We supply automation parts to machine builders, who fit them to robots and loading gantries. They need a pneumatic three-jaw parallel gripper for round parts such as rings, flanges and turned blanks. It must centre the part and grip with full force from outside or from inside. It runs indoors at 5 to 60 °C, with dust and some coolant mist, on filtered, unlubricated air.

It must fit what our customers already own:

- **Adapter:** 82 mm spigot, 3 mm high. On a 95 mm circle: three M6 bolts midway between the jaws, put in from the gripper side, or three M6 screws from behind, under the jaws; also a 6 mm dowel, 30° from a bolt.
- **Fingers:** 14 mm wide seat, two M6 screws 21 mm apart, 8 mm cross key between them.
- **Air fittings:** M6, sealing on a flat face, up to 12 mm across.
- **Switches:** magnetic cylinder switches for T-slots with a 5.2 mm mouth.

| Target | Value |
|---|---|
| Volume | 600 a year |
| Grip force per jaw, both ways | 500 N at 0.5 MPa, 50 mm above the finger seat |
| Payload, held by friction | 5 kg |
| Opening, on diameter | at least 16 mm |
| Repeatability | 0.02 mm |
| Rate | 30 cycles a minute |
| Working pressure | 0.1 to 0.6 MPa |
| Housing must bear | 1.0 MPa |
| Diameter, jaws closed | at most 125 mm |
| Height to finger seat | at most 95 mm |
| Mass | at most 2.2 kg |
| Works cost | at most €180 |

The maker is a general engineering firm with sawing, welding, grinding, wire erosion, sheet laser and bending, and CNC turning and milling. Its suppliers offer casting, forging, extrusion, moulding, heat treatment, coatings and standard parts.

**Design reasoning**

## What the grip asks for

Three jaws at 500 N with a friction of 0.15 hold 3 × 500 × 0.15 = 225 N. A 5 kg part weighs 49 N, so the factor is 4.6.

The hard case is the jaw's guide. The force acts 50 mm above the finger seat, about 70 mm above the middle of the guide: 500 N × 0.07 m = 35 N m of tipping. The second case is an off-centre part, where one jaw takes the whole piston force. The third is 1.0 MPa in the housing.

## Making three jaws move as one

| Layout | Result |
|---|---|
| A cylinder for each jaw | Nothing keeps them in step, so the part is not centred |
| One piston, three bell cranks | A 15 mm arm swings ±19.5° for 10 mm of jaw; the force varies, and three cranks and pins are added |
| One piston, plain wedge, return springs | Full force one way only |
| One piston, wedge cam hooked into the jaws | Full force both ways, constant ratio, one moving piece between piston and jaws |

I take the hooked cam. Each of its three arms ends in a slanted T-shaped head that runs in a slanted T-slot in the jaw. The head's outer face pushes the jaw out; its wings pull it in.

## Bore and ramp angle

The rod is 20 mm thick. Closing uses the rod side, the weaker one. An 80 mm bore gives π/4 × (80² − 20²) × 0.5 = 2,356 N.

| Bore | Result at 0.5 MPa, 38° ramp |
|---|---|
| 63 mm | 598 N a jaw before losses; about 300 N after them |
| 63 mm, two in tandem | Enough force, but a second piston, stroke and wall add about 30 mm: 112 mm high |
| 80 mm | 2,356 / 3 / tan 38° = 1,005 N before losses |
| 100 mm | With the same 13 mm wall, 126 mm across |

With friction at 0.15 and 100 N of seal drag I estimate 510 N closing and 525 N opening, still to be tested.

A 45° ramp starts from only 785 N, and the same share of losses leaves about 400 N. A 30° ramp gives more force, but 13 mm of piston then moves the jaw only 7.3 mm after play, short of the 8 mm needed. At 38° the jaw moves 13 × tan 38° = 10.16 mm, less 0.19 mm of hook play.

## Keeping the cam upright

An off-centre part pushes the cam sideways. At mid-stroke the push on a ramp crosses the axis about 44 mm above the base. The bush sits there, from 36.7 to 46.7 mm, in the dividing wall and a boss under it. If one jaw takes everything at 0.6 MPa, the bush bears 3,016 / tan 38° / (20 × 10) = 19 MPa on average, before friction.

The piston's hub is hollowed to pass over this boss. At the top of the stroke they overlap by 10 mm, which is height saved.

Cam and rod are one piece. The piston is bolted on below the bush and runs 0.25 mm clear of the bore, so the joint carries no bending. The M8 bolt at 15 N m clamps with about 15 / (0.2 × 0.008) = 9.4 kN, against 2.8 kN of closing pull.

## Jaws sliding straight in the body

Three preloaded rail guides would take a large share of €180. I check a plain T-slot first. Fully open, about 29 mm of the foot's underside stays in the slot, on lands about 6.5 mm wide each side. The 35 N m then gives a peak of about 6 × 35,000 / (13 × 29²) = 19 MPa, leaving out the hook's own push. The slots are drawn without inserts; whether greased hard anodising wears too fast under ground steel at that pressure is to be tested, and if so they need steel ones. If one jaw takes everything at 0.6 MPa, the peak is 3.6 times as high, about 70 MPa; that case is to be tested. Running play is 0.05 mm after coating.

## Pieces, materials and processes

A die-cast body is the rival to bar. A die at, say, €40,000 adds €13 a piece over five years, and bore and slots still need machining. Bar wins at 600 a year. In steel the body would weigh nearly three times as much and break the mass limit alone.

| Piece | Material | Process | What it asks of the shape |
|---|---|---|---|
| Body | aluminium 6061-T6 | turned, milled, hard anodised | bore and slots are the running faces |
| Jaw, 3 | steel 16MnCr5 | milled, case hardened, guide faces ground | no wheel reaches the slanted slot, so it has 0.15 mm of play |
| Wedge cam | steel 16MnCr5 | turned, milled, case hardened, ground | undercut at the rod's root for the wheel |
| Piston | aluminium 6061-T6 | turned, hard anodised | rim, grooves and rod socket in one chucking |
| Cap | aluminium 6061-T6 | turned, anodised | round throughout |
| Centre plate | stainless steel 304 | laser cut, countersunk | flat |

Bought: wrapped bronze bush, DIN 472 ring, M8 bolt, three M4 screws, four nitrile O-rings and a rubber-bonded ferrite magnet ring.

## Air and switches

Two M6 ports feed the cylinder through 2.5 mm passages; the lower opens the jaws, the upper closes them. The piston seal crosses neither. At 50 mm/s of piston the air moves at 51 m/s in the lower passage. It reaches 96 m/s in the upper one when the piston half covers it, still well below the speed of sound.

Four switch grooves run down the wall. There is no wiring in the gripper.

## Closing the pressure end

The adapter's spigot already calls for an 82 mm mouth, so the cap uses the same bore with a retaining ring and needs no screws. At 1.0 MPa it pushes with π/4 × 82² = 5.3 kN. The rim below the ring shears at 5,300 / (π × 85.5 × 3.5) = 6 MPa. The thinnest cylinder wall, 3 mm behind a switch groove, sees 1.0 × 41 / 3 = 14 MPa.

## Assembly and service

1. Press in the bush, fit the rod seal, grease everything.
2. Lower the cam from above and hold it 20.5 mm up.
3. Push in each jaw until its ramp stops on the cam.
4. Press the cam home; its heads drop behind the lips and draw the jaws shut.
5. From below, fit gasket, piston with magnet and seal, bolt, cap and ring.
6. Screw on the centre plate.

As the air is unlubricated, the gripper is greased for life; how many cycles that is needs an endurance run. Taking off the plate gives access to the hooks. An M4 screw draws out the cap.

## Check against the brief

| Target | Verdict |
|---|---|
| 600 a year | Met: no piece made here needs a die |
| 500 N a jaw | To be tested; estimate 510 N closing, a thin margin; if it falls short, the ramp must go to 35°, which still opens 17.8 mm |
| 5 kg | To be tested with the force; factor 4.6 at 500 N |
| Opening 16 mm | Met: 19.9 mm |
| Repeatability 0.02 mm | To be tested; one cam with ground heads serves it |
| 30 cycles a minute | Met: two strokes take 0.52 s of 2 s at 50 mm/s |
| 0.1 to 0.6 MPa | To be tested; at 0.1 MPa about 430 N starts the piston against some 100 N of drag, but at most 3 × 510 / 5 × 0.15 = 46 N of friction can't hold 5 kg, so the manual must state a higher least pressure for that load |
| Housing 1.0 MPa | To be tested for strength and leaks; rim and cylinder wall stresses are low, the dividing wall, 4 mm at its thinnest, is still to be worked out |
| Diameter 125 mm | Met: 111 mm over the closed jaws |
| Height 95 mm | Met: 82 mm |
| Mass 2.2 kg | Met: about 1.85 kg |
| 5 to 60 °C, dust, mist | To be tested; the jaw slots have no wipers, and must get them if dirt enters |
| Adapter, fingers, fittings, switches | Met for fit: made to the given sizes; that the magnet works the switches is to be tested |
| €180 | Not costed, which machining times and suppliers' prices must settle before release; bar stock, no liner, no slot inserts and standard bought parts serve it |

Trade-offs, of which the first three stay open:

- An off-centre part loads the bush's edge far above its average, with about 19 × (1 + 6 × 8 / 10) = 110 MPa when the push passes 8 mm above its middle; whether the edge bears it is to be tested with the jaws fully open, and if not, the bush must be longer.
- The rim under the retaining ring is 3.5 mm, less than the 5.3 mm of the standard; if it yields at 1.0 MPa, it must grow.
- Only 1.25 mm of wall remains where a switch groove passes the ring's groove; if that gives way, the switch grooves must end above it.
- Open jaws sweep a circle of about 130 mm, which users must allow for.

## Holding the part when the air fails

The grip is lost if the air fails, and a 5 kg part can then fall from a robot or gantry. The manual therefore calls for piloted check valves in both air lines, close to the ports; they shut when the supply fails and keep the air in the cylinder. The machine builder fits them, so they are not among the gripper's pieces. Seals leak a little, so the holding time with these valves and 5 kg is to be tested, and the gripper is not to be released until it is proven. As the valves also keep the cylinder under pressure with the supply off, the manual says to support any held part and vent both chambers before work on the fingers, the jaws or the retaining ring.

design.py (build123d, millimetres) builds the pieces and their assembly, and ends with product, the parts list, where each made piece names the folder of its shop programs.

FILE: design.py
"""Pneumatic three-jaw parallel gripper, type 80 mm bore, double acting, wedge-cam drive. Drawn with the jaws closed."""

from math import cos, pi, radians, sin, sqrt, tan

from build123d import *


# Drive
JAWS = 3
FIRST_JAW = 90                      # degrees from +x
JAW_ANGLES = [FIRST_JAW + k * 360 / JAWS for k in range(JAWS)]
BOLT_ANGLES = [a + 180 / JAWS for a in JAW_ANGLES]      # midway between the jaws
FRONT = BOLT_ANGLES[1]
STROKE = 13                         # of the piston
RAMP_ANGLE = 38                     # from the axis
RAMP_SIN, RAMP_COS, RATIO = (f(radians(RAMP_ANGLE)) for f in (sin, cos, tan))
JAW_STROKE = STROKE * RATIO         # 10 mm, and the play of the hook
RATED_MPA, MOST_MPA, LABEL_MPA = 0.5, 0.6, 1.0      # for the rated force, the working limit, and what the housing must bear
GRIP_N, GRIP_POINT = 500, 50        # closing force of one jaw, and how far above the jaw it is rated
# Greased for life: hooks and T-slots with lithium grease NLGI 2 with MoS2, of which the arm pockets hold a store; bore, rod, bush and seals with plain lithium grease NLGI 2.
# At a friction of 0.15 and 100 N of seal drag, a jaw closes with 510 N and opens with 525 N or more over the whole stroke, at the rated pressure and point.
EDGE, SMALL_EDGE = 0.5, 0.3         # chamfers on edges and mouths
LEAD_ANGLE = 30                     # of the cones that lead a seal in
MOUTH = 1.1                         # countersink of a tapped or reamed hole, in diameters
DRILL_POINT = 140
COAT = 0.025                        # hard anodising of body and piston; a hole closes and a shaft grows by as much
COAT_ROOM = 0.03                    # holes that take a standard part are cut this much over

# Body, outside
BODY_D, BODY_H = 106, 77
CONE_W, CONE_ANGLE = 6, 30
CONE_H = CONE_W * tan(radians(CONE_ANGLE))
SLOT_Z, SLOT_W, SLOT_H = 55, 29, 13         # floor, width and height of the jaws' T-slots
NECK_W, RELIEF = 15, 1.2                    # the slot's neck goes on below the floor, which leaves two lands
MOUNT_PCD, MOUNT_D, MOUNT_MOUTH = 95, 6.6, 8.4          # passes ISO 4762 M6 from above, on an ISO 7092 washer
POCKET_W, POCKET_Z = 14, 60
POCKET_FLARE = sqrt(BODY_D ** 2 - POCKET_W ** 2) / 2 - EDGE             # where the chamfers of a pocket's mouth begin
BASE_THREAD, BASE_THREAD_L = 6, 12          # under each jaw, for bolts from the adapter
DOWEL_D, DOWEL_L, DOWEL_ANGLE = 6, 6, FRONT - 30        # H9, for an ISO 2338 pin of the adapter
DOWEL_DRILL, DOWEL_DEPTH = DOWEL_D - 0.2, DOWEL_L + 1
PORTS = {"open": (FRONT + 16.5, 14.5), "close": (FRONT - 25, 41.5)}     # angle and height
PORT_THREAD = 6                             # M6 x 1, for fittings whose gasket seals on the spot face
PORT_THREAD_L = 6
SPOT_D, SPOT_DEPTH = 13, 1
PASSAGE_D = 2.5
SWITCH_ANGLES = [a + side * 20 for a in BOLT_ANGLES if a != FRONT for side in (-1, 1)]
SWITCH_R, SWITCH_W, SWITCH_H, SWITCH_MOUTH = 44, 6.5, 3.2, 5.2          # T-slot 8 of common cylinder switches (SMT-8, MZT8), which clamp under its lips

# Body, inside
BORE_D, BORE_TOP = 80, 43
CAP_BORE_D, CAP_SEAT = 82, 12.75            # H9; its mouth centres the gripper on the adapter
RING_GROOVE_D, RING_GROOVE_W, RING_Z = 85.5, 2.65, 3.5  # groove of DIN 472, size 82; the rim below it is less than the standard's 5.3, and bears 10 MPa at proof pressure
CLEAR_TOP = PORTS["open"][1] + PASSAGE_D / 2 + EDGE     # the bore is wider up to here, so that the piston seal goes in clear of the passage
WALL_TOP = 47                               # of the dividing wall
WELL_D, ARM_POCKET_R = 30, 32               # room for the cam's hub and arms

# Rod guide: a boss under the dividing wall holds the bush at the height where a hook's thrust crosses the axis, and the seal below it
ROD_D, ROD_PLAY, ROD_HOLE = 20, 0.02, 20.3  # g6 in the bush, and clear of the body
GUIDE_D, GUIDE_Z, GUIDE_LAND = 30, 31.5, 1
ROD_GROOVE_D, SEAL_GROOVE_W = 23.9, 3.15    # for O-ring P20 (JIS B 2401)
ROD_SEAL_Z = GUIDE_Z + GUIDE_LAND + SEAL_GROOVE_W / 2
BUSH_D, BUSH_L, BUSH_GRIP = 23, 10, 0.05    # ISO 3547, pressed into a seat H7
BUSH_Z = GUIDE_Z + 2 * GUIDE_LAND + SEAL_GROOVE_W

# Centre plate
PLATE_D, PLATE_PLAY = 51, 0.5
PLATE_T = 2.5
PLATE_Z = BODY_H - PLATE_T
SCREW_PCD, SCREW_D, SCREW_HEAD = 40, 4, 7.5             # DIN 965 M4
SCREW_L, SCREW_HEAD_H, SCREW_THREAD_L = 8, 2.2, 7
SCREW_HOLE, SCREW_SINK = 4.8, SCREW_D + 2 * SCREW_HEAD_H

# Jaw: x from the gripper's axis when closed, z from the slot's floor
GUIDE_PLAY = 0.05 + COAT                    # slot +-0.02, coat and foot +-0.005 each: any jaw runs in any body with 0.02 to 0.08
FOOT_W, FOOT_H = SLOT_W - GUIDE_PLAY, SLOT_H - GUIDE_PLAY
JAW_W, JAW_H, ROOT_R = 14, 27, 0.5          # width h9, for the finger
PAD_IN, JAW_OUT = 19, 53.5
KEY_X, KEY_W, KEY_DEPTH = (PAD_IN + JAW_OUT) / 2, 8, 4  # cross slot H9, for the finger's key
NOTCH_X, NOTCH_W = PAD_IN - 0.8, NECK_W     # the plate's notch stays clear of the inner pad when the piston is on its stop
FINGER_PITCH, FINGER_THREAD = 21, 6
FINGER_THREAD_L = 12
NOSE_IN, NOSE_H = 7, PLATE_Z - SLOT_Z - 0.4             # the step that stays under the plate over the whole stroke
FOOT_LEAD = 3.5                             # leads the foot in, and clears the next jaw

# Wedge hook: a T-shaped head on each arm of the cam, in a slanted T-slot of the jaw
RAMP_R = 21.5                               # where the ramp meets the slot's floor
HOOK_W, HOOK_T, HOOK_NECK, LIP_T = 15.5, 3.5, 6.5, 4    # the slot in the jaw
HOOK_PLAY, WEB_PLAY = 0.15, 0.5             # the slot stays as hardened; the air holds the head against one face of it
LIP_END = (RAMP_R - NOSE_IN - (HOOK_T + EDGE) * RAMP_COS) / RAMP_SIN    # up the ramp, where the lips end in a land
LIP_LEAD = 0.8                              # leads the web in between the lips
CAM_D, CAM_H, ARM_W, ARM_FILLET = 52, 13.5, 14, 18
WEB_W, CAM_GROOVE_W = HOOK_NECK - WEB_PLAY, 5.1
CAM_Z = WALL_TOP + 0.5
HEAD_LEAD, CATCH_ANGLE, CATCH_DEPTH = 1, 120, 1.2       # a V across the underside of each arm, whose outer flank leads the head in behind the lips
CATCH_W = 2 * CATCH_DEPTH * tan(radians(CATCH_ANGLE / 2))
CATCH_R = RAMP_R + (SLOT_Z - CAM_Z) * RATIO - (HOOK_T - HOOK_PLAY / 2) / RAMP_COS + HEAD_LEAD - CATCH_W / 2
CATCH_LIFT = 20.5                           # the cam is held this high, within 0.5, while the jaws go in

# Cap and piston
RING_T, RING_BACK, RING_LUG, RING_EYE, RING_GAP = 2.5, 7, 8.5, 3, 14    # DIN 472, size 82
CAP_Z, CAP_T, CAP_PLAY, CAP_GROOVE_D = RING_Z + RING_T, 6.5, 0.1, 78
DISH_D, DISH_DEPTH, CAP_BOSS_D = 36, 1.5, 44            # the cap is dished into the retaining ring, and stays clear of the adapter
PULLER_THREAD, PULLER_L = 4, 4              # a screw in it draws the cap out
PISTON_Z = CAP_Z + CAP_T - DISH_DEPTH
BOSS_D, BOSS_ROOT_D, BOSS_H = 28, 48, 5     # the piston lands on a boss, so that air gets under it
PISTON_T, PISTON_PLAY = 12.5, 0.5           # the rod carries the piston clear of the bore, which only the seal touches
PISTON_H, HUB_H, HUB_D = BOSS_H + PISTON_T, GUIDE_Z - STROKE - PISTON_Z, GUIDE_D + 2    # the hub is sunk, and stops on the rod guide
PISTON_GROOVE_D, PISTON_GROOVE_Z, PISTON_GROOVE_W = 74.9, 8.5, 4.2
MAGNET_D, MAGNET_BORE, MAGNET_Z, MAGNET_T = 79, 71, 14.1, 4

# The rod is one piece with the cam. It is bolted to the piston below the bush, where it carries no bending
ROD_SEAT, SOCKET_D = 5, ROD_D + 0.06        # the socket in the piston
ROD_L = CAM_Z - PISTON_Z - ROD_SEAT
ROD_LEAD, UNDERCUT, UNDERCUT_R = 0.6, 0.25, 1           # lead-in for bush and seal; run-out for the grinding wheel
BOLT_D, BOLT_L, BOLT_HEAD, BOLT_THREAD_L = 8, 20, 17.92, 16             # ISO 10642 M8
BOLT_HOLE, BOLT_SUNK = 9, 0.2
GASKET_D, GASKET_GAP = 13, 1.6              # in the rod's end
O_RINGS = {"Piston seal": (74.5, 3), "Rod seal": (19.8, 2.4), "Cap seal": (78, 2.5), "Bolt gasket": (9, 2)}     # bore and cord

# ISO metric coarse threads: pitch and tap drill
THREADS = {4: (0.7, 3.3), 6: (1.0, 5.0), 8: (1.25, 6.8)}

ON_BASE = (Align.CENTER, Align.CENTER, Align.MIN)


def polar(r, angle, z=0):
    return (r * cos(radians(angle)), r * sin(radians(angle)), z)


def lead(step):
    """The length of a seal's lead-in cone that rises by step."""
    return step / tan(radians(LEAD_ANGLE))


def point_length(d):
    return d / 2 / tan(radians(DRILL_POINT / 2))


def drilled_depth(d, length):
    """How deep the tap drill's full diameter goes for a thread of that length."""
    return length + 2 * THREADS[d][0]


def ramp_plane(floor, angle=0):
    """Square to a ramp: x across it, y from its face toward the gripper's axis, z up its slope. floor is the height of the slots' floor."""
    return Plane(origin=polar(RAMP_R, angle, floor), x_dir=polar(1, angle + 90), z_dir=polar(-RAMP_SIN, angle, RAMP_COS))


def port_plane(angle, z):
    """A port's spot face, looking outward."""
    return Plane(origin=polar(BODY_D / 2 - SPOT_DEPTH, angle, z), x_dir=polar(1, angle + 90), z_dir=polar(1, angle))


def blind_hole(d, length, core, deep):
    """The room of a blind hole below z = 0: countersink, tapped or reamed length, the drilled rest and its point."""
    sink = d * (MOUTH - 1) / 2
    with BuildPart(mode=Mode.PRIVATE) as hole:
        with BuildSketch(Plane.XZ):
            Polygon((0, 0), (0, -deep - point_length(core)), (core / 2, -deep), (core / 2, -length), (d / 2, -length), (d / 2, -sink), (d / 2 + sink, 0), align=None)
        revolve(axis=Axis.Z)
    return hole.part


def tapped_hole(d, length):
    return blind_hole(d, length, THREADS[d][1], drilled_depth(d, length))


def make_body():
    r, bore, cap_bore, rod = BODY_D / 2, BORE_D / 2, (CAP_BORE_D + COAT_ROOM) / 2, ROD_HOLE / 2
    seat, guide = BUSH_D / 2, GUIDE_D / 2
    recess, well, ring_top = (PLATE_D + PLATE_PLAY) / 2, WELL_D / 2, RING_Z + RING_GROOVE_W
    screw_hole, base_hole, port_hole = tapped_hole(SCREW_D, SCREW_THREAD_L), tapped_hole(BASE_THREAD, BASE_THREAD_L), tapped_hole(PORT_THREAD, PORT_THREAD_L)
    dowel_hole = blind_hole(DOWEL_D + COAT_ROOM, DOWEL_L, DOWEL_DRILL, DOWEL_DEPTH)
    with BuildPart() as body:
        # Round form: plate recess, cam well, bush seat, rod guide, cylinder, cap bore
        with BuildSketch(Plane.XZ):
            Polygon((cap_bore + EDGE, 0), (r - EDGE, 0), (r, EDGE), (r, BODY_H - CONE_H), (r - CONE_W, BODY_H), (recess, BODY_H), (recess, PLATE_Z),
                    (well + EDGE, PLATE_Z), (well, PLATE_Z - EDGE), (well, WALL_TOP), (seat + EDGE, WALL_TOP), (seat, WALL_TOP - lead(EDGE)), (seat, BUSH_Z),
                    (rod, BUSH_Z), (rod, GUIDE_Z + SMALL_EDGE), (rod + SMALL_EDGE, GUIDE_Z), (guide, GUIDE_Z), (guide, BORE_TOP), (bore, BORE_TOP),
                    (bore, CLEAR_TOP + lead(EDGE)), (bore + EDGE, CLEAR_TOP), (bore + EDGE, CAP_SEAT), (cap_bore, CAP_SEAT),
                    (cap_bore, ring_top + lead(EDGE)), (cap_bore + EDGE, ring_top), (cap_bore, ring_top), (cap_bore, lead(EDGE)), align=None)
            with Locations((0, RING_Z)):
                Rectangle(RING_GROOVE_D / 2, RING_GROOVE_W, align=Align.MIN, mode=Mode.SUBTRACT)
            with Locations((0, ROD_SEAL_Z)):
                Rectangle(ROD_GROOVE_D / 2, SEAL_GROOVE_W, align=(Align.MIN, Align.CENTER), mode=Mode.SUBTRACT)
        revolve(axis=Axis.Z)

        # T-slots for the jaws, and pockets under them for the cam's arms
        for z, height, width in ((SLOT_Z, SLOT_H, SLOT_W), (SLOT_Z - RELIEF, BODY_H, NECK_W)):
            with BuildSketch(Plane.XY.offset(z)):
                with PolarLocations(0, JAWS, FIRST_JAW):
                    Rectangle(BODY_D, width, align=(Align.MIN, Align.CENTER))
            extrude(amount=height, mode=Mode.SUBTRACT)
        with BuildSketch(Plane.XY.offset(WALL_TOP)):
            with PolarLocations(ARM_POCKET_R / 2, JAWS, FIRST_JAW):
                SlotOverall(ARM_POCKET_R, NECK_W)
        extrude(amount=SLOT_Z - WALL_TOP, mode=Mode.SUBTRACT)

        # Bolt pockets, open to the outside, with chamfered edges
        for z, taper in ((POCKET_Z, 0), (BODY_H - EDGE, -45)):
            with BuildSketch(Plane.XY.offset(z)):
                with PolarLocations((MOUNT_PCD + POCKET_W) / 2, JAWS, BOLT_ANGLES[0]):
                    SlotCenterToCenter(POCKET_W, POCKET_W)
            extrude(amount=BODY_H - z, taper=taper, mode=Mode.SUBTRACT)
        with BuildSketch(Plane.XY.offset(POCKET_Z)):
            with PolarLocations(POCKET_FLARE + POCKET_W / 2, JAWS, BOLT_ANGLES[0]):
                RegularPolygon(POCKET_W, 4)
        extrude(amount=BODY_H - POCKET_Z, mode=Mode.SUBTRACT)
        with Locations((0, 0, POCKET_Z)), PolarLocations(MOUNT_PCD / 2, JAWS, BOLT_ANGLES[0]):
            CounterSinkHole(MOUNT_D / 2, MOUNT_MOUTH / 2, counter_sink_angle=90)
        with Locations((0, 0, PLATE_Z)), PolarLocations(SCREW_PCD / 2, JAWS, BOLT_ANGLES[0]):
            add(screw_hole, mode=Mode.SUBTRACT)

        # Base: threads and dowel hole for the adapter
        with Locations(*[Plane(origin=polar(MOUNT_PCD / 2, a), z_dir=(0, 0, -1)) for a in JAW_ANGLES]):
            add(base_hole, mode=Mode.SUBTRACT)
        with Locations(Plane(origin=polar(MOUNT_PCD / 2, DOWEL_ANGLE), z_dir=(0, 0, -1))):
            add(dowel_hole, mode=Mode.SUBTRACT)

        # Switch grooves, down the whole wall
        with BuildSketch():
            with Locations(*[Location(polar(SWITCH_R, a), a) for a in SWITCH_ANGLES]):
                Rectangle(SWITCH_H, SWITCH_W, align=(Align.MIN, Align.CENTER))
                Rectangle(r - SWITCH_R, SWITCH_MOUTH, align=(Align.MIN, Align.CENTER))
        extrude(amount=BODY_H, mode=Mode.SUBTRACT)

        # Air ports: spot face, thread, passage into the cylinder
        with Locations(*[port_plane(*port) for port in PORTS.values()]):
            Cylinder(SPOT_D / 2, 2 * SPOT_DEPTH, align=ON_BASE, mode=Mode.SUBTRACT)
            add(port_hole, mode=Mode.SUBTRACT)
            Hole(PASSAGE_D / 2, r - bore + 1)
    return body.part


def make_jaw():
    finger_hole, ramp, neck = tapped_hole(FINGER_THREAD, FINGER_THREAD_L), ramp_plane(0), HOOK_NECK / 2
    with BuildPart() as jaw:
        # Inverted T: foot and upright
        with BuildSketch(Plane.YZ.offset(NOSE_IN)) as section:
            Rectangle(FOOT_W, FOOT_H, align=(Align.CENTER, Align.MIN))
            chamfer(section.vertices(), EDGE)
            Rectangle(JAW_W, JAW_H, align=(Align.CENTER, Align.MIN))
            fillet(section.vertices().sort_by_distance((0, FOOT_H, 0))[:2], ROOT_R)
        extrude(amount=JAW_OUT - NOSE_IN)
        chamfer(jaw.faces().sort_by(Axis.X)[-1].edges(), EDGE)

        # Lead-in at the inner end of the foot
        with BuildSketch():
            with Locations((NOSE_IN, 0)), GridLocations(0, FOOT_W, 1, 2):
                RegularPolygon(FOOT_LEAD, 4)
        extrude(amount=FOOT_H, mode=Mode.SUBTRACT)

        # Step under the plate, and the cross slot that leaves two pads
        with BuildSketch(Plane.XZ):
            with Locations((0, NOSE_H)):
                Rectangle(PAD_IN, JAW_H, align=Align.MIN)
            with Locations((KEY_X, JAW_H)):
                Rectangle(KEY_W, 2 * KEY_DEPTH)
        extrude(amount=JAW_W, both=True, mode=Mode.SUBTRACT)
        chamfer(jaw.edges().group_by(Axis.Z)[-1].sort_by(Axis.X)[:-1], EDGE)
        with BuildSketch(Plane.XY.offset(NOSE_H)):
            with Locations((PAD_IN, 0)), GridLocations(0, JAW_W, 1, 2):
                RegularPolygon(EDGE, 4)
        extrude(amount=JAW_H - NOSE_H, mode=Mode.SUBTRACT)
        with Locations((KEY_X, 0, JAW_H)), GridLocations(FINGER_PITCH, 0, 2, 1):
            add(finger_hole, mode=Mode.SUBTRACT)

        # Slanted T-slot: its floor is pushed to open, its lips are pulled to close
        with BuildSketch(ramp):
            Rectangle(HOOK_W, HOOK_T, align=(Align.CENTER, Align.MIN))
            Rectangle(HOOK_NECK, HOOK_T + LIP_T, align=(Align.CENTER, Align.MIN))
            with Locations((0, HOOK_T + LIP_T)):
                Rectangle(2 * FOOT_W, RAMP_R, align=(Align.CENTER, Align.MIN))
        extrude(amount=JAW_OUT, both=True, mode=Mode.SUBTRACT)

        # The lips end in a land, and flare toward it
        with BuildSketch(Plane(origin=ramp.from_local_coords((0, HOOK_T - EDGE, LIP_END)), x_dir=ramp.x_dir, z_dir=ramp.y_dir)):
            Rectangle(2 * FOOT_W, LIP_T, align=(Align.CENTER, Align.MAX))
            Trapezoid(2 * (neck + LIP_LEAD), LIP_LEAD, 45, align=(Align.CENTER, Align.MIN))
        extrude(amount=LIP_T, mode=Mode.SUBTRACT)
    return jaw.part


def make_cam():
    """Cam and rod; z = 0 is the underside of the arms, and the first arm points along +x."""
    arms, rod = [a - FIRST_JAW for a in JAW_ANGLES], (ROD_D - ROD_PLAY) / 2
    root, bolt_hole = rod - UNDERCUT + UNDERCUT_R, tapped_hole(BOLT_D, BOLT_THREAD_L)
    with BuildPart() as cam:
        with BuildSketch() as star:
            with PolarLocations(0, JAWS):
                Rectangle(CAM_D, ARM_W, align=(Align.MIN, Align.CENTER))
            fillet(star.vertices().sort_by_distance((0, 0, 0))[:JAWS], ARM_FILLET)
            Circle(CAM_D / 2, mode=Mode.INTERSECT)
        extrude(amount=CAM_H)

        # On each arm a ramp, and behind it two grooves that leave a T-shaped head
        with BuildSketch(*[ramp_plane(SLOT_Z - CAM_Z, a) for a in arms]):
            with Locations((0, HOOK_PLAY / 2)):
                Rectangle(2 * ARM_W, CAM_H, align=(Align.CENTER, Align.MAX))
            with Locations((0, HOOK_T - HOOK_PLAY / 2)), GridLocations(WEB_W + ARM_W, 0, 2, 1):
                Rectangle(ARM_W, CAM_GROOVE_W, align=(Align.CENTER, Align.MIN))
        extrude(amount=CAM_D / 2, both=True, mode=Mode.SUBTRACT)

        # Lead-in under each head
        with BuildSketch(*[Plane(origin=polar(CATCH_R, a), x_dir=polar(1, a), z_dir=polar(1, a - 90)) for a in arms]):
            Polygon((-CATCH_W / 2, 0), (CATCH_W / 2, 0), (0, CATCH_DEPTH), align=None)
        extrude(amount=ARM_W, both=True, mode=Mode.SUBTRACT)

        # Rod, with an undercut at its root, and the gasket's room and the bolt's thread in its end
        with BuildSketch(Plane.XZ):
            Polygon((0, 0), (0, GASKET_GAP - ROD_L), (GASKET_D / 2, GASKET_GAP - ROD_L), (GASKET_D / 2, -ROD_L), (rod - ROD_LEAD, -ROD_L), (rod, lead(ROD_LEAD) - ROD_L),
                    (rod, -UNDERCUT_R), (root, -UNDERCUT_R), (root, 0), align=None)
            with Locations((root, -UNDERCUT_R)):
                Circle(UNDERCUT_R, mode=Mode.SUBTRACT)
        revolve(axis=Axis.Z)
        with Locations(Plane(origin=(0, 0, GASKET_GAP - ROD_L), z_dir=(0, 0, -1))):
            add(bolt_hole, mode=Mode.SUBTRACT)
    return cam.part


def make_piston():
    r, hub, socket, hole, sink = (BORE_D - PISTON_PLAY) / 2, HUB_D / 2, SOCKET_D / 2, BOLT_HOLE / 2, BOLT_HEAD / 2 + BOLT_SUNK
    with BuildPart() as piston:
        with BuildSketch(Plane.XZ):
            Polygon((sink, 0), (BOSS_D / 2, 0), (BOSS_ROOT_D / 2, BOSS_H), (r - EDGE, BOSS_H), (r, BOSS_H + EDGE), (r, PISTON_H - EDGE), (r - EDGE, PISTON_H),
                    (hub + EDGE, PISTON_H), (hub, PISTON_H - EDGE), (hub, HUB_H), (socket + SMALL_EDGE, HUB_H), (socket, HUB_H - SMALL_EDGE), (socket, ROD_SEAT),
                    (hole, ROD_SEAT), (hole, sink - hole), align=None)
            with Locations((PISTON_GROOVE_D / 2, PISTON_GROOVE_Z), (MAGNET_BORE / 2, MAGNET_Z)):
                Rectangle(r, PISTON_GROOVE_W, align=(Align.MIN, Align.CENTER), mode=Mode.SUBTRACT)
        revolve(axis=Axis.Z)
    return piston.part


def make_cap():
    """z = 0 is the face that bears on the retaining ring."""
    r, boss, dish = (CAP_BORE_D - CAP_PLAY) / 2, CAP_BOSS_D / 2, DISH_D / 2
    puller_hole = tapped_hole(PULLER_THREAD, PULLER_L)
    with BuildPart() as cap:
        with BuildSketch(Plane.XZ):
            Polygon((0, -RING_T), (boss - EDGE, -RING_T), (boss, EDGE - RING_T), (boss, 0), (r - SMALL_EDGE, 0), (r, SMALL_EDGE), (r, CAP_T - SMALL_EDGE), (r - SMALL_EDGE, CAP_T),
                    (dish + EDGE, CAP_T), (dish, CAP_T - EDGE), (dish, CAP_T - DISH_DEPTH), (0, CAP_T - DISH_DEPTH), align=None)
            with Locations((CAP_GROOVE_D / 2, CAP_T / 2)):
                Rectangle(r, SEAL_GROOVE_W, align=(Align.MIN, Align.CENTER), mode=Mode.SUBTRACT)
        revolve(axis=Axis.Z)
        with Locations(Plane(origin=(0, 0, -RING_T), z_dir=(0, 0, -1))):
            add(puller_hole, mode=Mode.SUBTRACT)
    return cap.part


def make_centre_plate():
    with BuildPart() as plate:
        with BuildSketch():
            Circle(PLATE_D / 2)
            with PolarLocations(NOTCH_X, JAWS, FIRST_JAW):
                Rectangle(PLATE_D, NOTCH_W, align=(Align.MIN, Align.CENTER), mode=Mode.SUBTRACT)
        extrude(amount=PLATE_T)
        with Locations((0, 0, PLATE_T)), PolarLocations(SCREW_PCD / 2, JAWS, BOLT_ANGLES[0]):
            CounterSinkHole(SCREW_HOLE / 2, SCREW_SINK / 2, counter_sink_angle=90)
    return plate.part


def make_plate_screw():
    """DIN 965 countersunk screw with a PH2 cross recess; z = 0 is the top of its head."""
    r, head = SCREW_D / 2, SCREW_HEAD / 2
    cross, wing, deep = 4.4, 1, 2.3
    with BuildPart() as screw:
        with BuildSketch(Plane.XZ):
            Polygon((0, 0), (0, -SCREW_L), (r - 0.4, -SCREW_L), (r, 0.4 - SCREW_L), (r, -SCREW_HEAD_H), (head, head - r - SCREW_HEAD_H), (head, 0), align=None)
        revolve(axis=Axis.Z)
        for plane in (Plane.XZ, Plane.YZ):
            with BuildSketch(plane):
                Polygon((-cross / 2, 0), (-wing, -deep), (wing, -deep), (cross / 2, 0), align=None)
            extrude(amount=wing / 2, both=True, mode=Mode.SUBTRACT)
    return screw.part


def make_piston_bolt():
    """ISO 10642 M8; z = 0 is the top of its head."""
    r, head, key, deep, tip = BOLT_D / 2, BOLT_HEAD / 2, 5, 3.5, 0.8
    with BuildPart() as bolt:
        with BuildSketch(Plane.XZ):
            Polygon((0, 0), (0, -BOLT_L), (r - tip, -BOLT_L), (r, tip - BOLT_L), (r, r - head), (head, 0), align=None)
        revolve(axis=Axis.Z)
        with BuildSketch():
            RegularPolygon(key / 2, 6, major_radius=False)
        extrude(amount=-deep, mode=Mode.SUBTRACT)
    return bolt.part


def make_bush():
    with BuildPart() as bush:
        with BuildSketch():
            Circle((BUSH_D + BUSH_GRIP) / 2)
            Circle(ROD_D / 2, mode=Mode.SUBTRACT)
        extrude(amount=BUSH_L)
        chamfer(bush.edges().filter_by(GeomType.CIRCLE), SMALL_EDGE)
    return bush.part


def make_retaining_ring():
    """DIN 472 as it sits in its groove: widest at the back, with an eye on each side of the gap."""
    r, shift = RING_GROOVE_D / 2, RING_BACK / 4
    eye_r, eye_angle = CAP_BORE_D / 2 - RING_LUG / 2, 17
    with BuildPart() as ring:
        with BuildSketch():
            Circle(r)
            with Locations((shift, 0)):
                Circle(r - RING_BACK + shift, mode=Mode.SUBTRACT)
            Rectangle(r, RING_GAP, align=(Align.MIN, Align.CENTER), mode=Mode.SUBTRACT)
            with Locations(polar(eye_r, eye_angle), polar(eye_r, -eye_angle)):
                Circle(RING_LUG / 2)
                Circle(RING_EYE / 2, mode=Mode.SUBTRACT)
        extrude(amount=RING_T)
    return ring.part


def make_magnet():
    with BuildPart() as magnet:
        with BuildSketch():
            Circle(MAGNET_D / 2)
            Circle(MAGNET_BORE / 2, mode=Mode.SUBTRACT)
        extrude(amount=MAGNET_T / 2, both=True)
    return magnet.part


def make_o_ring(bore, cord):
    with BuildPart() as ring:
        Torus((bore + cord) / 2, cord / 2)
    return ring.part


if __name__ == "__main__":
    jaw, plate_screw = make_jaw(), make_plate_screw()
    seals = {name: make_o_ring(*size) for name, size in O_RINGS.items()}
    assembly = Compound(children=[
        Location((0, 0, 0)) * make_body(),  # Body-1
        *[Location((0, 0, SLOT_Z), a) * jaw for a in JAW_ANGLES],  # Jaw
        Location((0, 0, CAM_Z), FIRST_JAW) * make_cam(),  # Wedge cam-1
        Location((0, 0, PISTON_Z)) * make_piston(),  # Piston-1
        Location((0, 0, PISTON_Z + BOLT_SUNK), (180, 0, 0)) * make_piston_bolt(),  # Piston bolt-1
        Location((0, 0, PISTON_Z + ROD_SEAT + GASKET_GAP / 2)) * seals["Bolt gasket"],  # Bolt gasket-1
        Location((0, 0, PISTON_Z + PISTON_GROOVE_Z)) * seals["Piston seal"],  # Piston seal-1
        Location((0, 0, PISTON_Z + MAGNET_Z)) * make_magnet(),  # Magnet-1
        Location((0, 0, ROD_SEAL_Z)) * seals["Rod seal"],  # Rod seal-1
        Location((0, 0, BUSH_Z)) * make_bush(),  # Rod bush-1
        Location((0, 0, CAP_Z)) * make_cap(),  # Cap-1
        Location((0, 0, CAP_Z + CAP_T / 2)) * seals["Cap seal"],  # Cap seal-1
        Location((0, 0, RING_Z), FIRST_JAW) * make_retaining_ring(),  # Retaining ring-1
        Location((0, 0, PLATE_Z)) * make_centre_plate(),  # Centre plate-1
        *[Location(polar(SCREW_PCD / 2, a, BODY_H)) * plate_screw for a in BOLT_ANGLES],  # Plate screw
    ])

    UP, DOWN = [0, 0, 1], [0, 0, -1]
    jaws = [(f"jaw {k}", f"Jaw-{k}", a) for k, a in enumerate(JAW_ANGLES, 1)]
    rod_side = pi * (BORE_D ** 2 - ROD_D ** 2) / 4
    product = {
        "name": "Pneumatic three-jaw parallel gripper MHS3-80D",
        "yearly": 600,
        "pieces": {
            "Body": {"folder": "body", "material": "aluminium 6061-T6", "finish": "anodised aluminium"},
            "Jaw": {"folder": "jaw", "material": "case-hardening steel 16MnCr5", "finish": "blackened steel"},
            "Wedge cam": {"folder": "wedge_cam", "material": "case-hardening steel 16MnCr5", "finish": "blackened steel"},
            "Piston": {"folder": "piston", "material": "aluminium 6061-T6", "finish": "anodised aluminium"},
            "Cap": {"folder": "cap", "material": "aluminium 6061-T6", "finish": "anodised aluminium"},
            "Centre plate": {"folder": "centre_plate", "material": "stainless steel 304", "finish": "#77787b stainless steel"},
            "Plate screw": {"bought": f"DIN 965 countersunk screw M{SCREW_D}x{SCREW_L}, cross recess PH2, with locking patch", "material": "stainless steel 304", "finish": "stainless steel", "grams": 0.9,
                            "threads": [{"male": True, "d": SCREW_D, "pitch": THREADS[SCREW_D][0], "from": [0, 0, -PLATE_T], "to": [0, 0, -SCREW_L]}]},
            "Piston bolt": {"bought": f"ISO10642 M{BOLT_D}x{BOLT_L}", "material": "stainless steel 304", "finish": "stainless steel"},
            "Rod bush": {"bought": f"ISO 3547 wrapped bronze bush {ROD_D}x{BUSH_D}x{BUSH_L}, with grease pockets", "material": "phosphor bronze", "finish": "bronze", "grams": 9},
            "Retaining ring": {"bought": f"DIN 472 internal retaining ring (circlip) {CAP_BORE_D}x{RING_T}", "material": "spring steel", "finish": "blackened steel", "grams": 25, "flexible": True},
            "Magnet": {"bought": f"rubber-bonded ferrite magnet ring {MAGNET_D}x{MAGNET_BORE}x{MAGNET_T}", "material": "rubber NBR", "finish": "black rubber", "grams": 13},
            **{name: {"bought": f"ORING {bore}x{cord}", "material": "rubber NBR", "finish": "black rubber"} for name, (bore, cord) in O_RINGS.items()},
        },
        "bodies": {
            "housing": ["Body-1"],
            "piston": ["Piston-1", "Wedge cam-1", "Piston bolt-1", "Bolt gasket-1", "Piston seal-1", "Magnet-1"],
            **{body: [copy] for body, copy, a in jaws},
        },
        # The ring springs out into its groove. The bush is pressed in on a mandrel that sizes it to H7. The piston bolt is tightened to 15 N m, with medium-strength thread locker.
        "joins": [["Retaining ring-1", "Body-1", "snap"], ["Rod bush-1", "Body-1", "press"], ["Piston bolt-1", "Wedge cam-1", "glue"]],
        "joints": [
            {"name": "piston", "type": "slide", "on": "housing", "moves": "piston", "at": [0, 0, BUSH_Z + BUSH_L / 2], "axis": UP, "range": [0, STROKE]},
            *[{"name": body, "type": "slide", "on": "housing", "moves": body, "at": polar(KEY_X, a, SLOT_Z + SLOT_H / 2), "axis": polar(1, a), "range": [0, JAW_STROKE]} for body, copy, a in jaws],
        ],
        "couples": [{"follows": body, "drive": "piston", "ratio": RATIO, "between": [copy, "Wedge cam-1"]} for body, copy, a in jaws],
        "stops": [{"joint": "piston", "at": 0, "between": ["Piston-1", "Cap-1"]}, {"joint": "piston", "at": STROKE, "between": ["Piston-1", "Body-1"]}],
        # Supply: compressed air, 0.1 to 0.6 MPa, from the cell's 5/2 valve. The lower port opens the jaws, the upper port closes them.
        # There are no electrics; the magnet works the user's switches in the four grooves.
        # The forces are those of closing, the weaker way.
        "drives": [{"joint": "piston", "by": ["Body-1", "Piston-1"], "rated": round(rod_side * RATED_MPA), "peak": round(rod_side * MOST_MPA), "speed": 50}],
        # The grip's centre stands still on the body's axis; the load hangs by friction on the user's fingers on the three jaws
        "tools": [{"on": "Body-1", "at": [0, 0, SLOT_Z + JAW_H + GRIP_POINT], "payload_kg": 5}],
        "order": [
            {"put": ["Body-1"]},
            {"put": ["Rod bush-1"], "from": UP, "travel": 45},
            {"put": ["Rod seal-1"], "from": DOWN, "travel": 40},
            # Bore, bush, seals, T-slots and hooks are greased before the moving pieces go in.
            {"put": ["Wedge cam-1"], "from": UP, "travel": 65},
            # One hand holds the cam lifted, its rod in the bush. The other pushes in one jaw after another, until its ramp stops on the cam's head, 16 mm short of shut.
            # The cam is then pressed home: its heads drop behind the lips and draw the three jaws the rest of the way, as they do in use.
            *[{"put": [copy], "from": polar(1, a), "travel": 50, "aside": {"Wedge cam-1": [0, 0, CATCH_LIFT]}} for body, copy, a in jaws],
            {"put": ["Bolt gasket-1"], "from": DOWN, "travel": 20},
            {"group": "piston", "steps": [
                {"put": ["Piston-1"]},
                {"put": ["Magnet-1"], "from": UP, "travel": 10},
                {"put": ["Piston seal-1"], "from": DOWN, "travel": 15},
            ]},
            {"put": ["@piston"], "from": DOWN, "travel": 35},
            {"put": ["Piston bolt-1"], "from": DOWN, "travel": 35},
            {"group": "cap", "steps": [{"put": ["Cap-1"]}, {"put": ["Cap seal-1"], "from": UP, "travel": 10}]},
            {"put": ["@cap"], "from": DOWN, "travel": 20},
            {"put": ["Retaining ring-1"], "from": DOWN, "travel": 10},
            {"put": ["Centre plate-1"], "from": UP, "travel": 10},
            {"put": [f"Plate screw-{k}" for k in range(1, JAWS + 1)], "from": UP, "travel": 16},
        ],
        "show": [{"move": {"piston": to}, "seconds": seconds} for to, seconds in ((STROKE, 1.5), (0, 1.5), (STROKE, 0.8), (0, 0.8), (STROKE, 0.7), (0, 0.7))],
        "spec": {
            "size": [BODY_D, BODY_D, SLOT_Z + JAW_H],
            "grams": 1850,
            "mates": [["Body-1", f"PCD {MOUNT_PCD}"], ["Body-1", f"M{PORT_THREAD}"], ["Jaw-1", f"M{FINGER_THREAD}"]],
            # Each port feeds one closed chamber, and vents it by the same way
            "flows": [{"of": "air", "bar": 10 * MOST_MPA, "in": polar(BODY_D / 2 - 2 * SPOT_DEPTH, a, z), "out": polar(BORE_D / 3, a, z), "bore": PASSAGE_D} for a, z in PORTS.values()],
            # Each jaw takes a third of the piston's force
            "work": [{"drive": "piston", "by": "fluid", "out": body, "travel": JAW_STROKE, "newtons": GRIP_N, "rated": round(rod_side * RATED_MPA / JAWS)} for body, copy, a in jaws],
            "loads": [{"in": "Body-1", "bar": 10 * LABEL_MPA},
                      *[{"on": copy, "newtons": GRIP_N, "way": polar(1, a), "at": polar(KEY_X, a, SLOT_Z + JAW_H + GRIP_POINT)} for body, copy, a in jaws]],
        },
    }
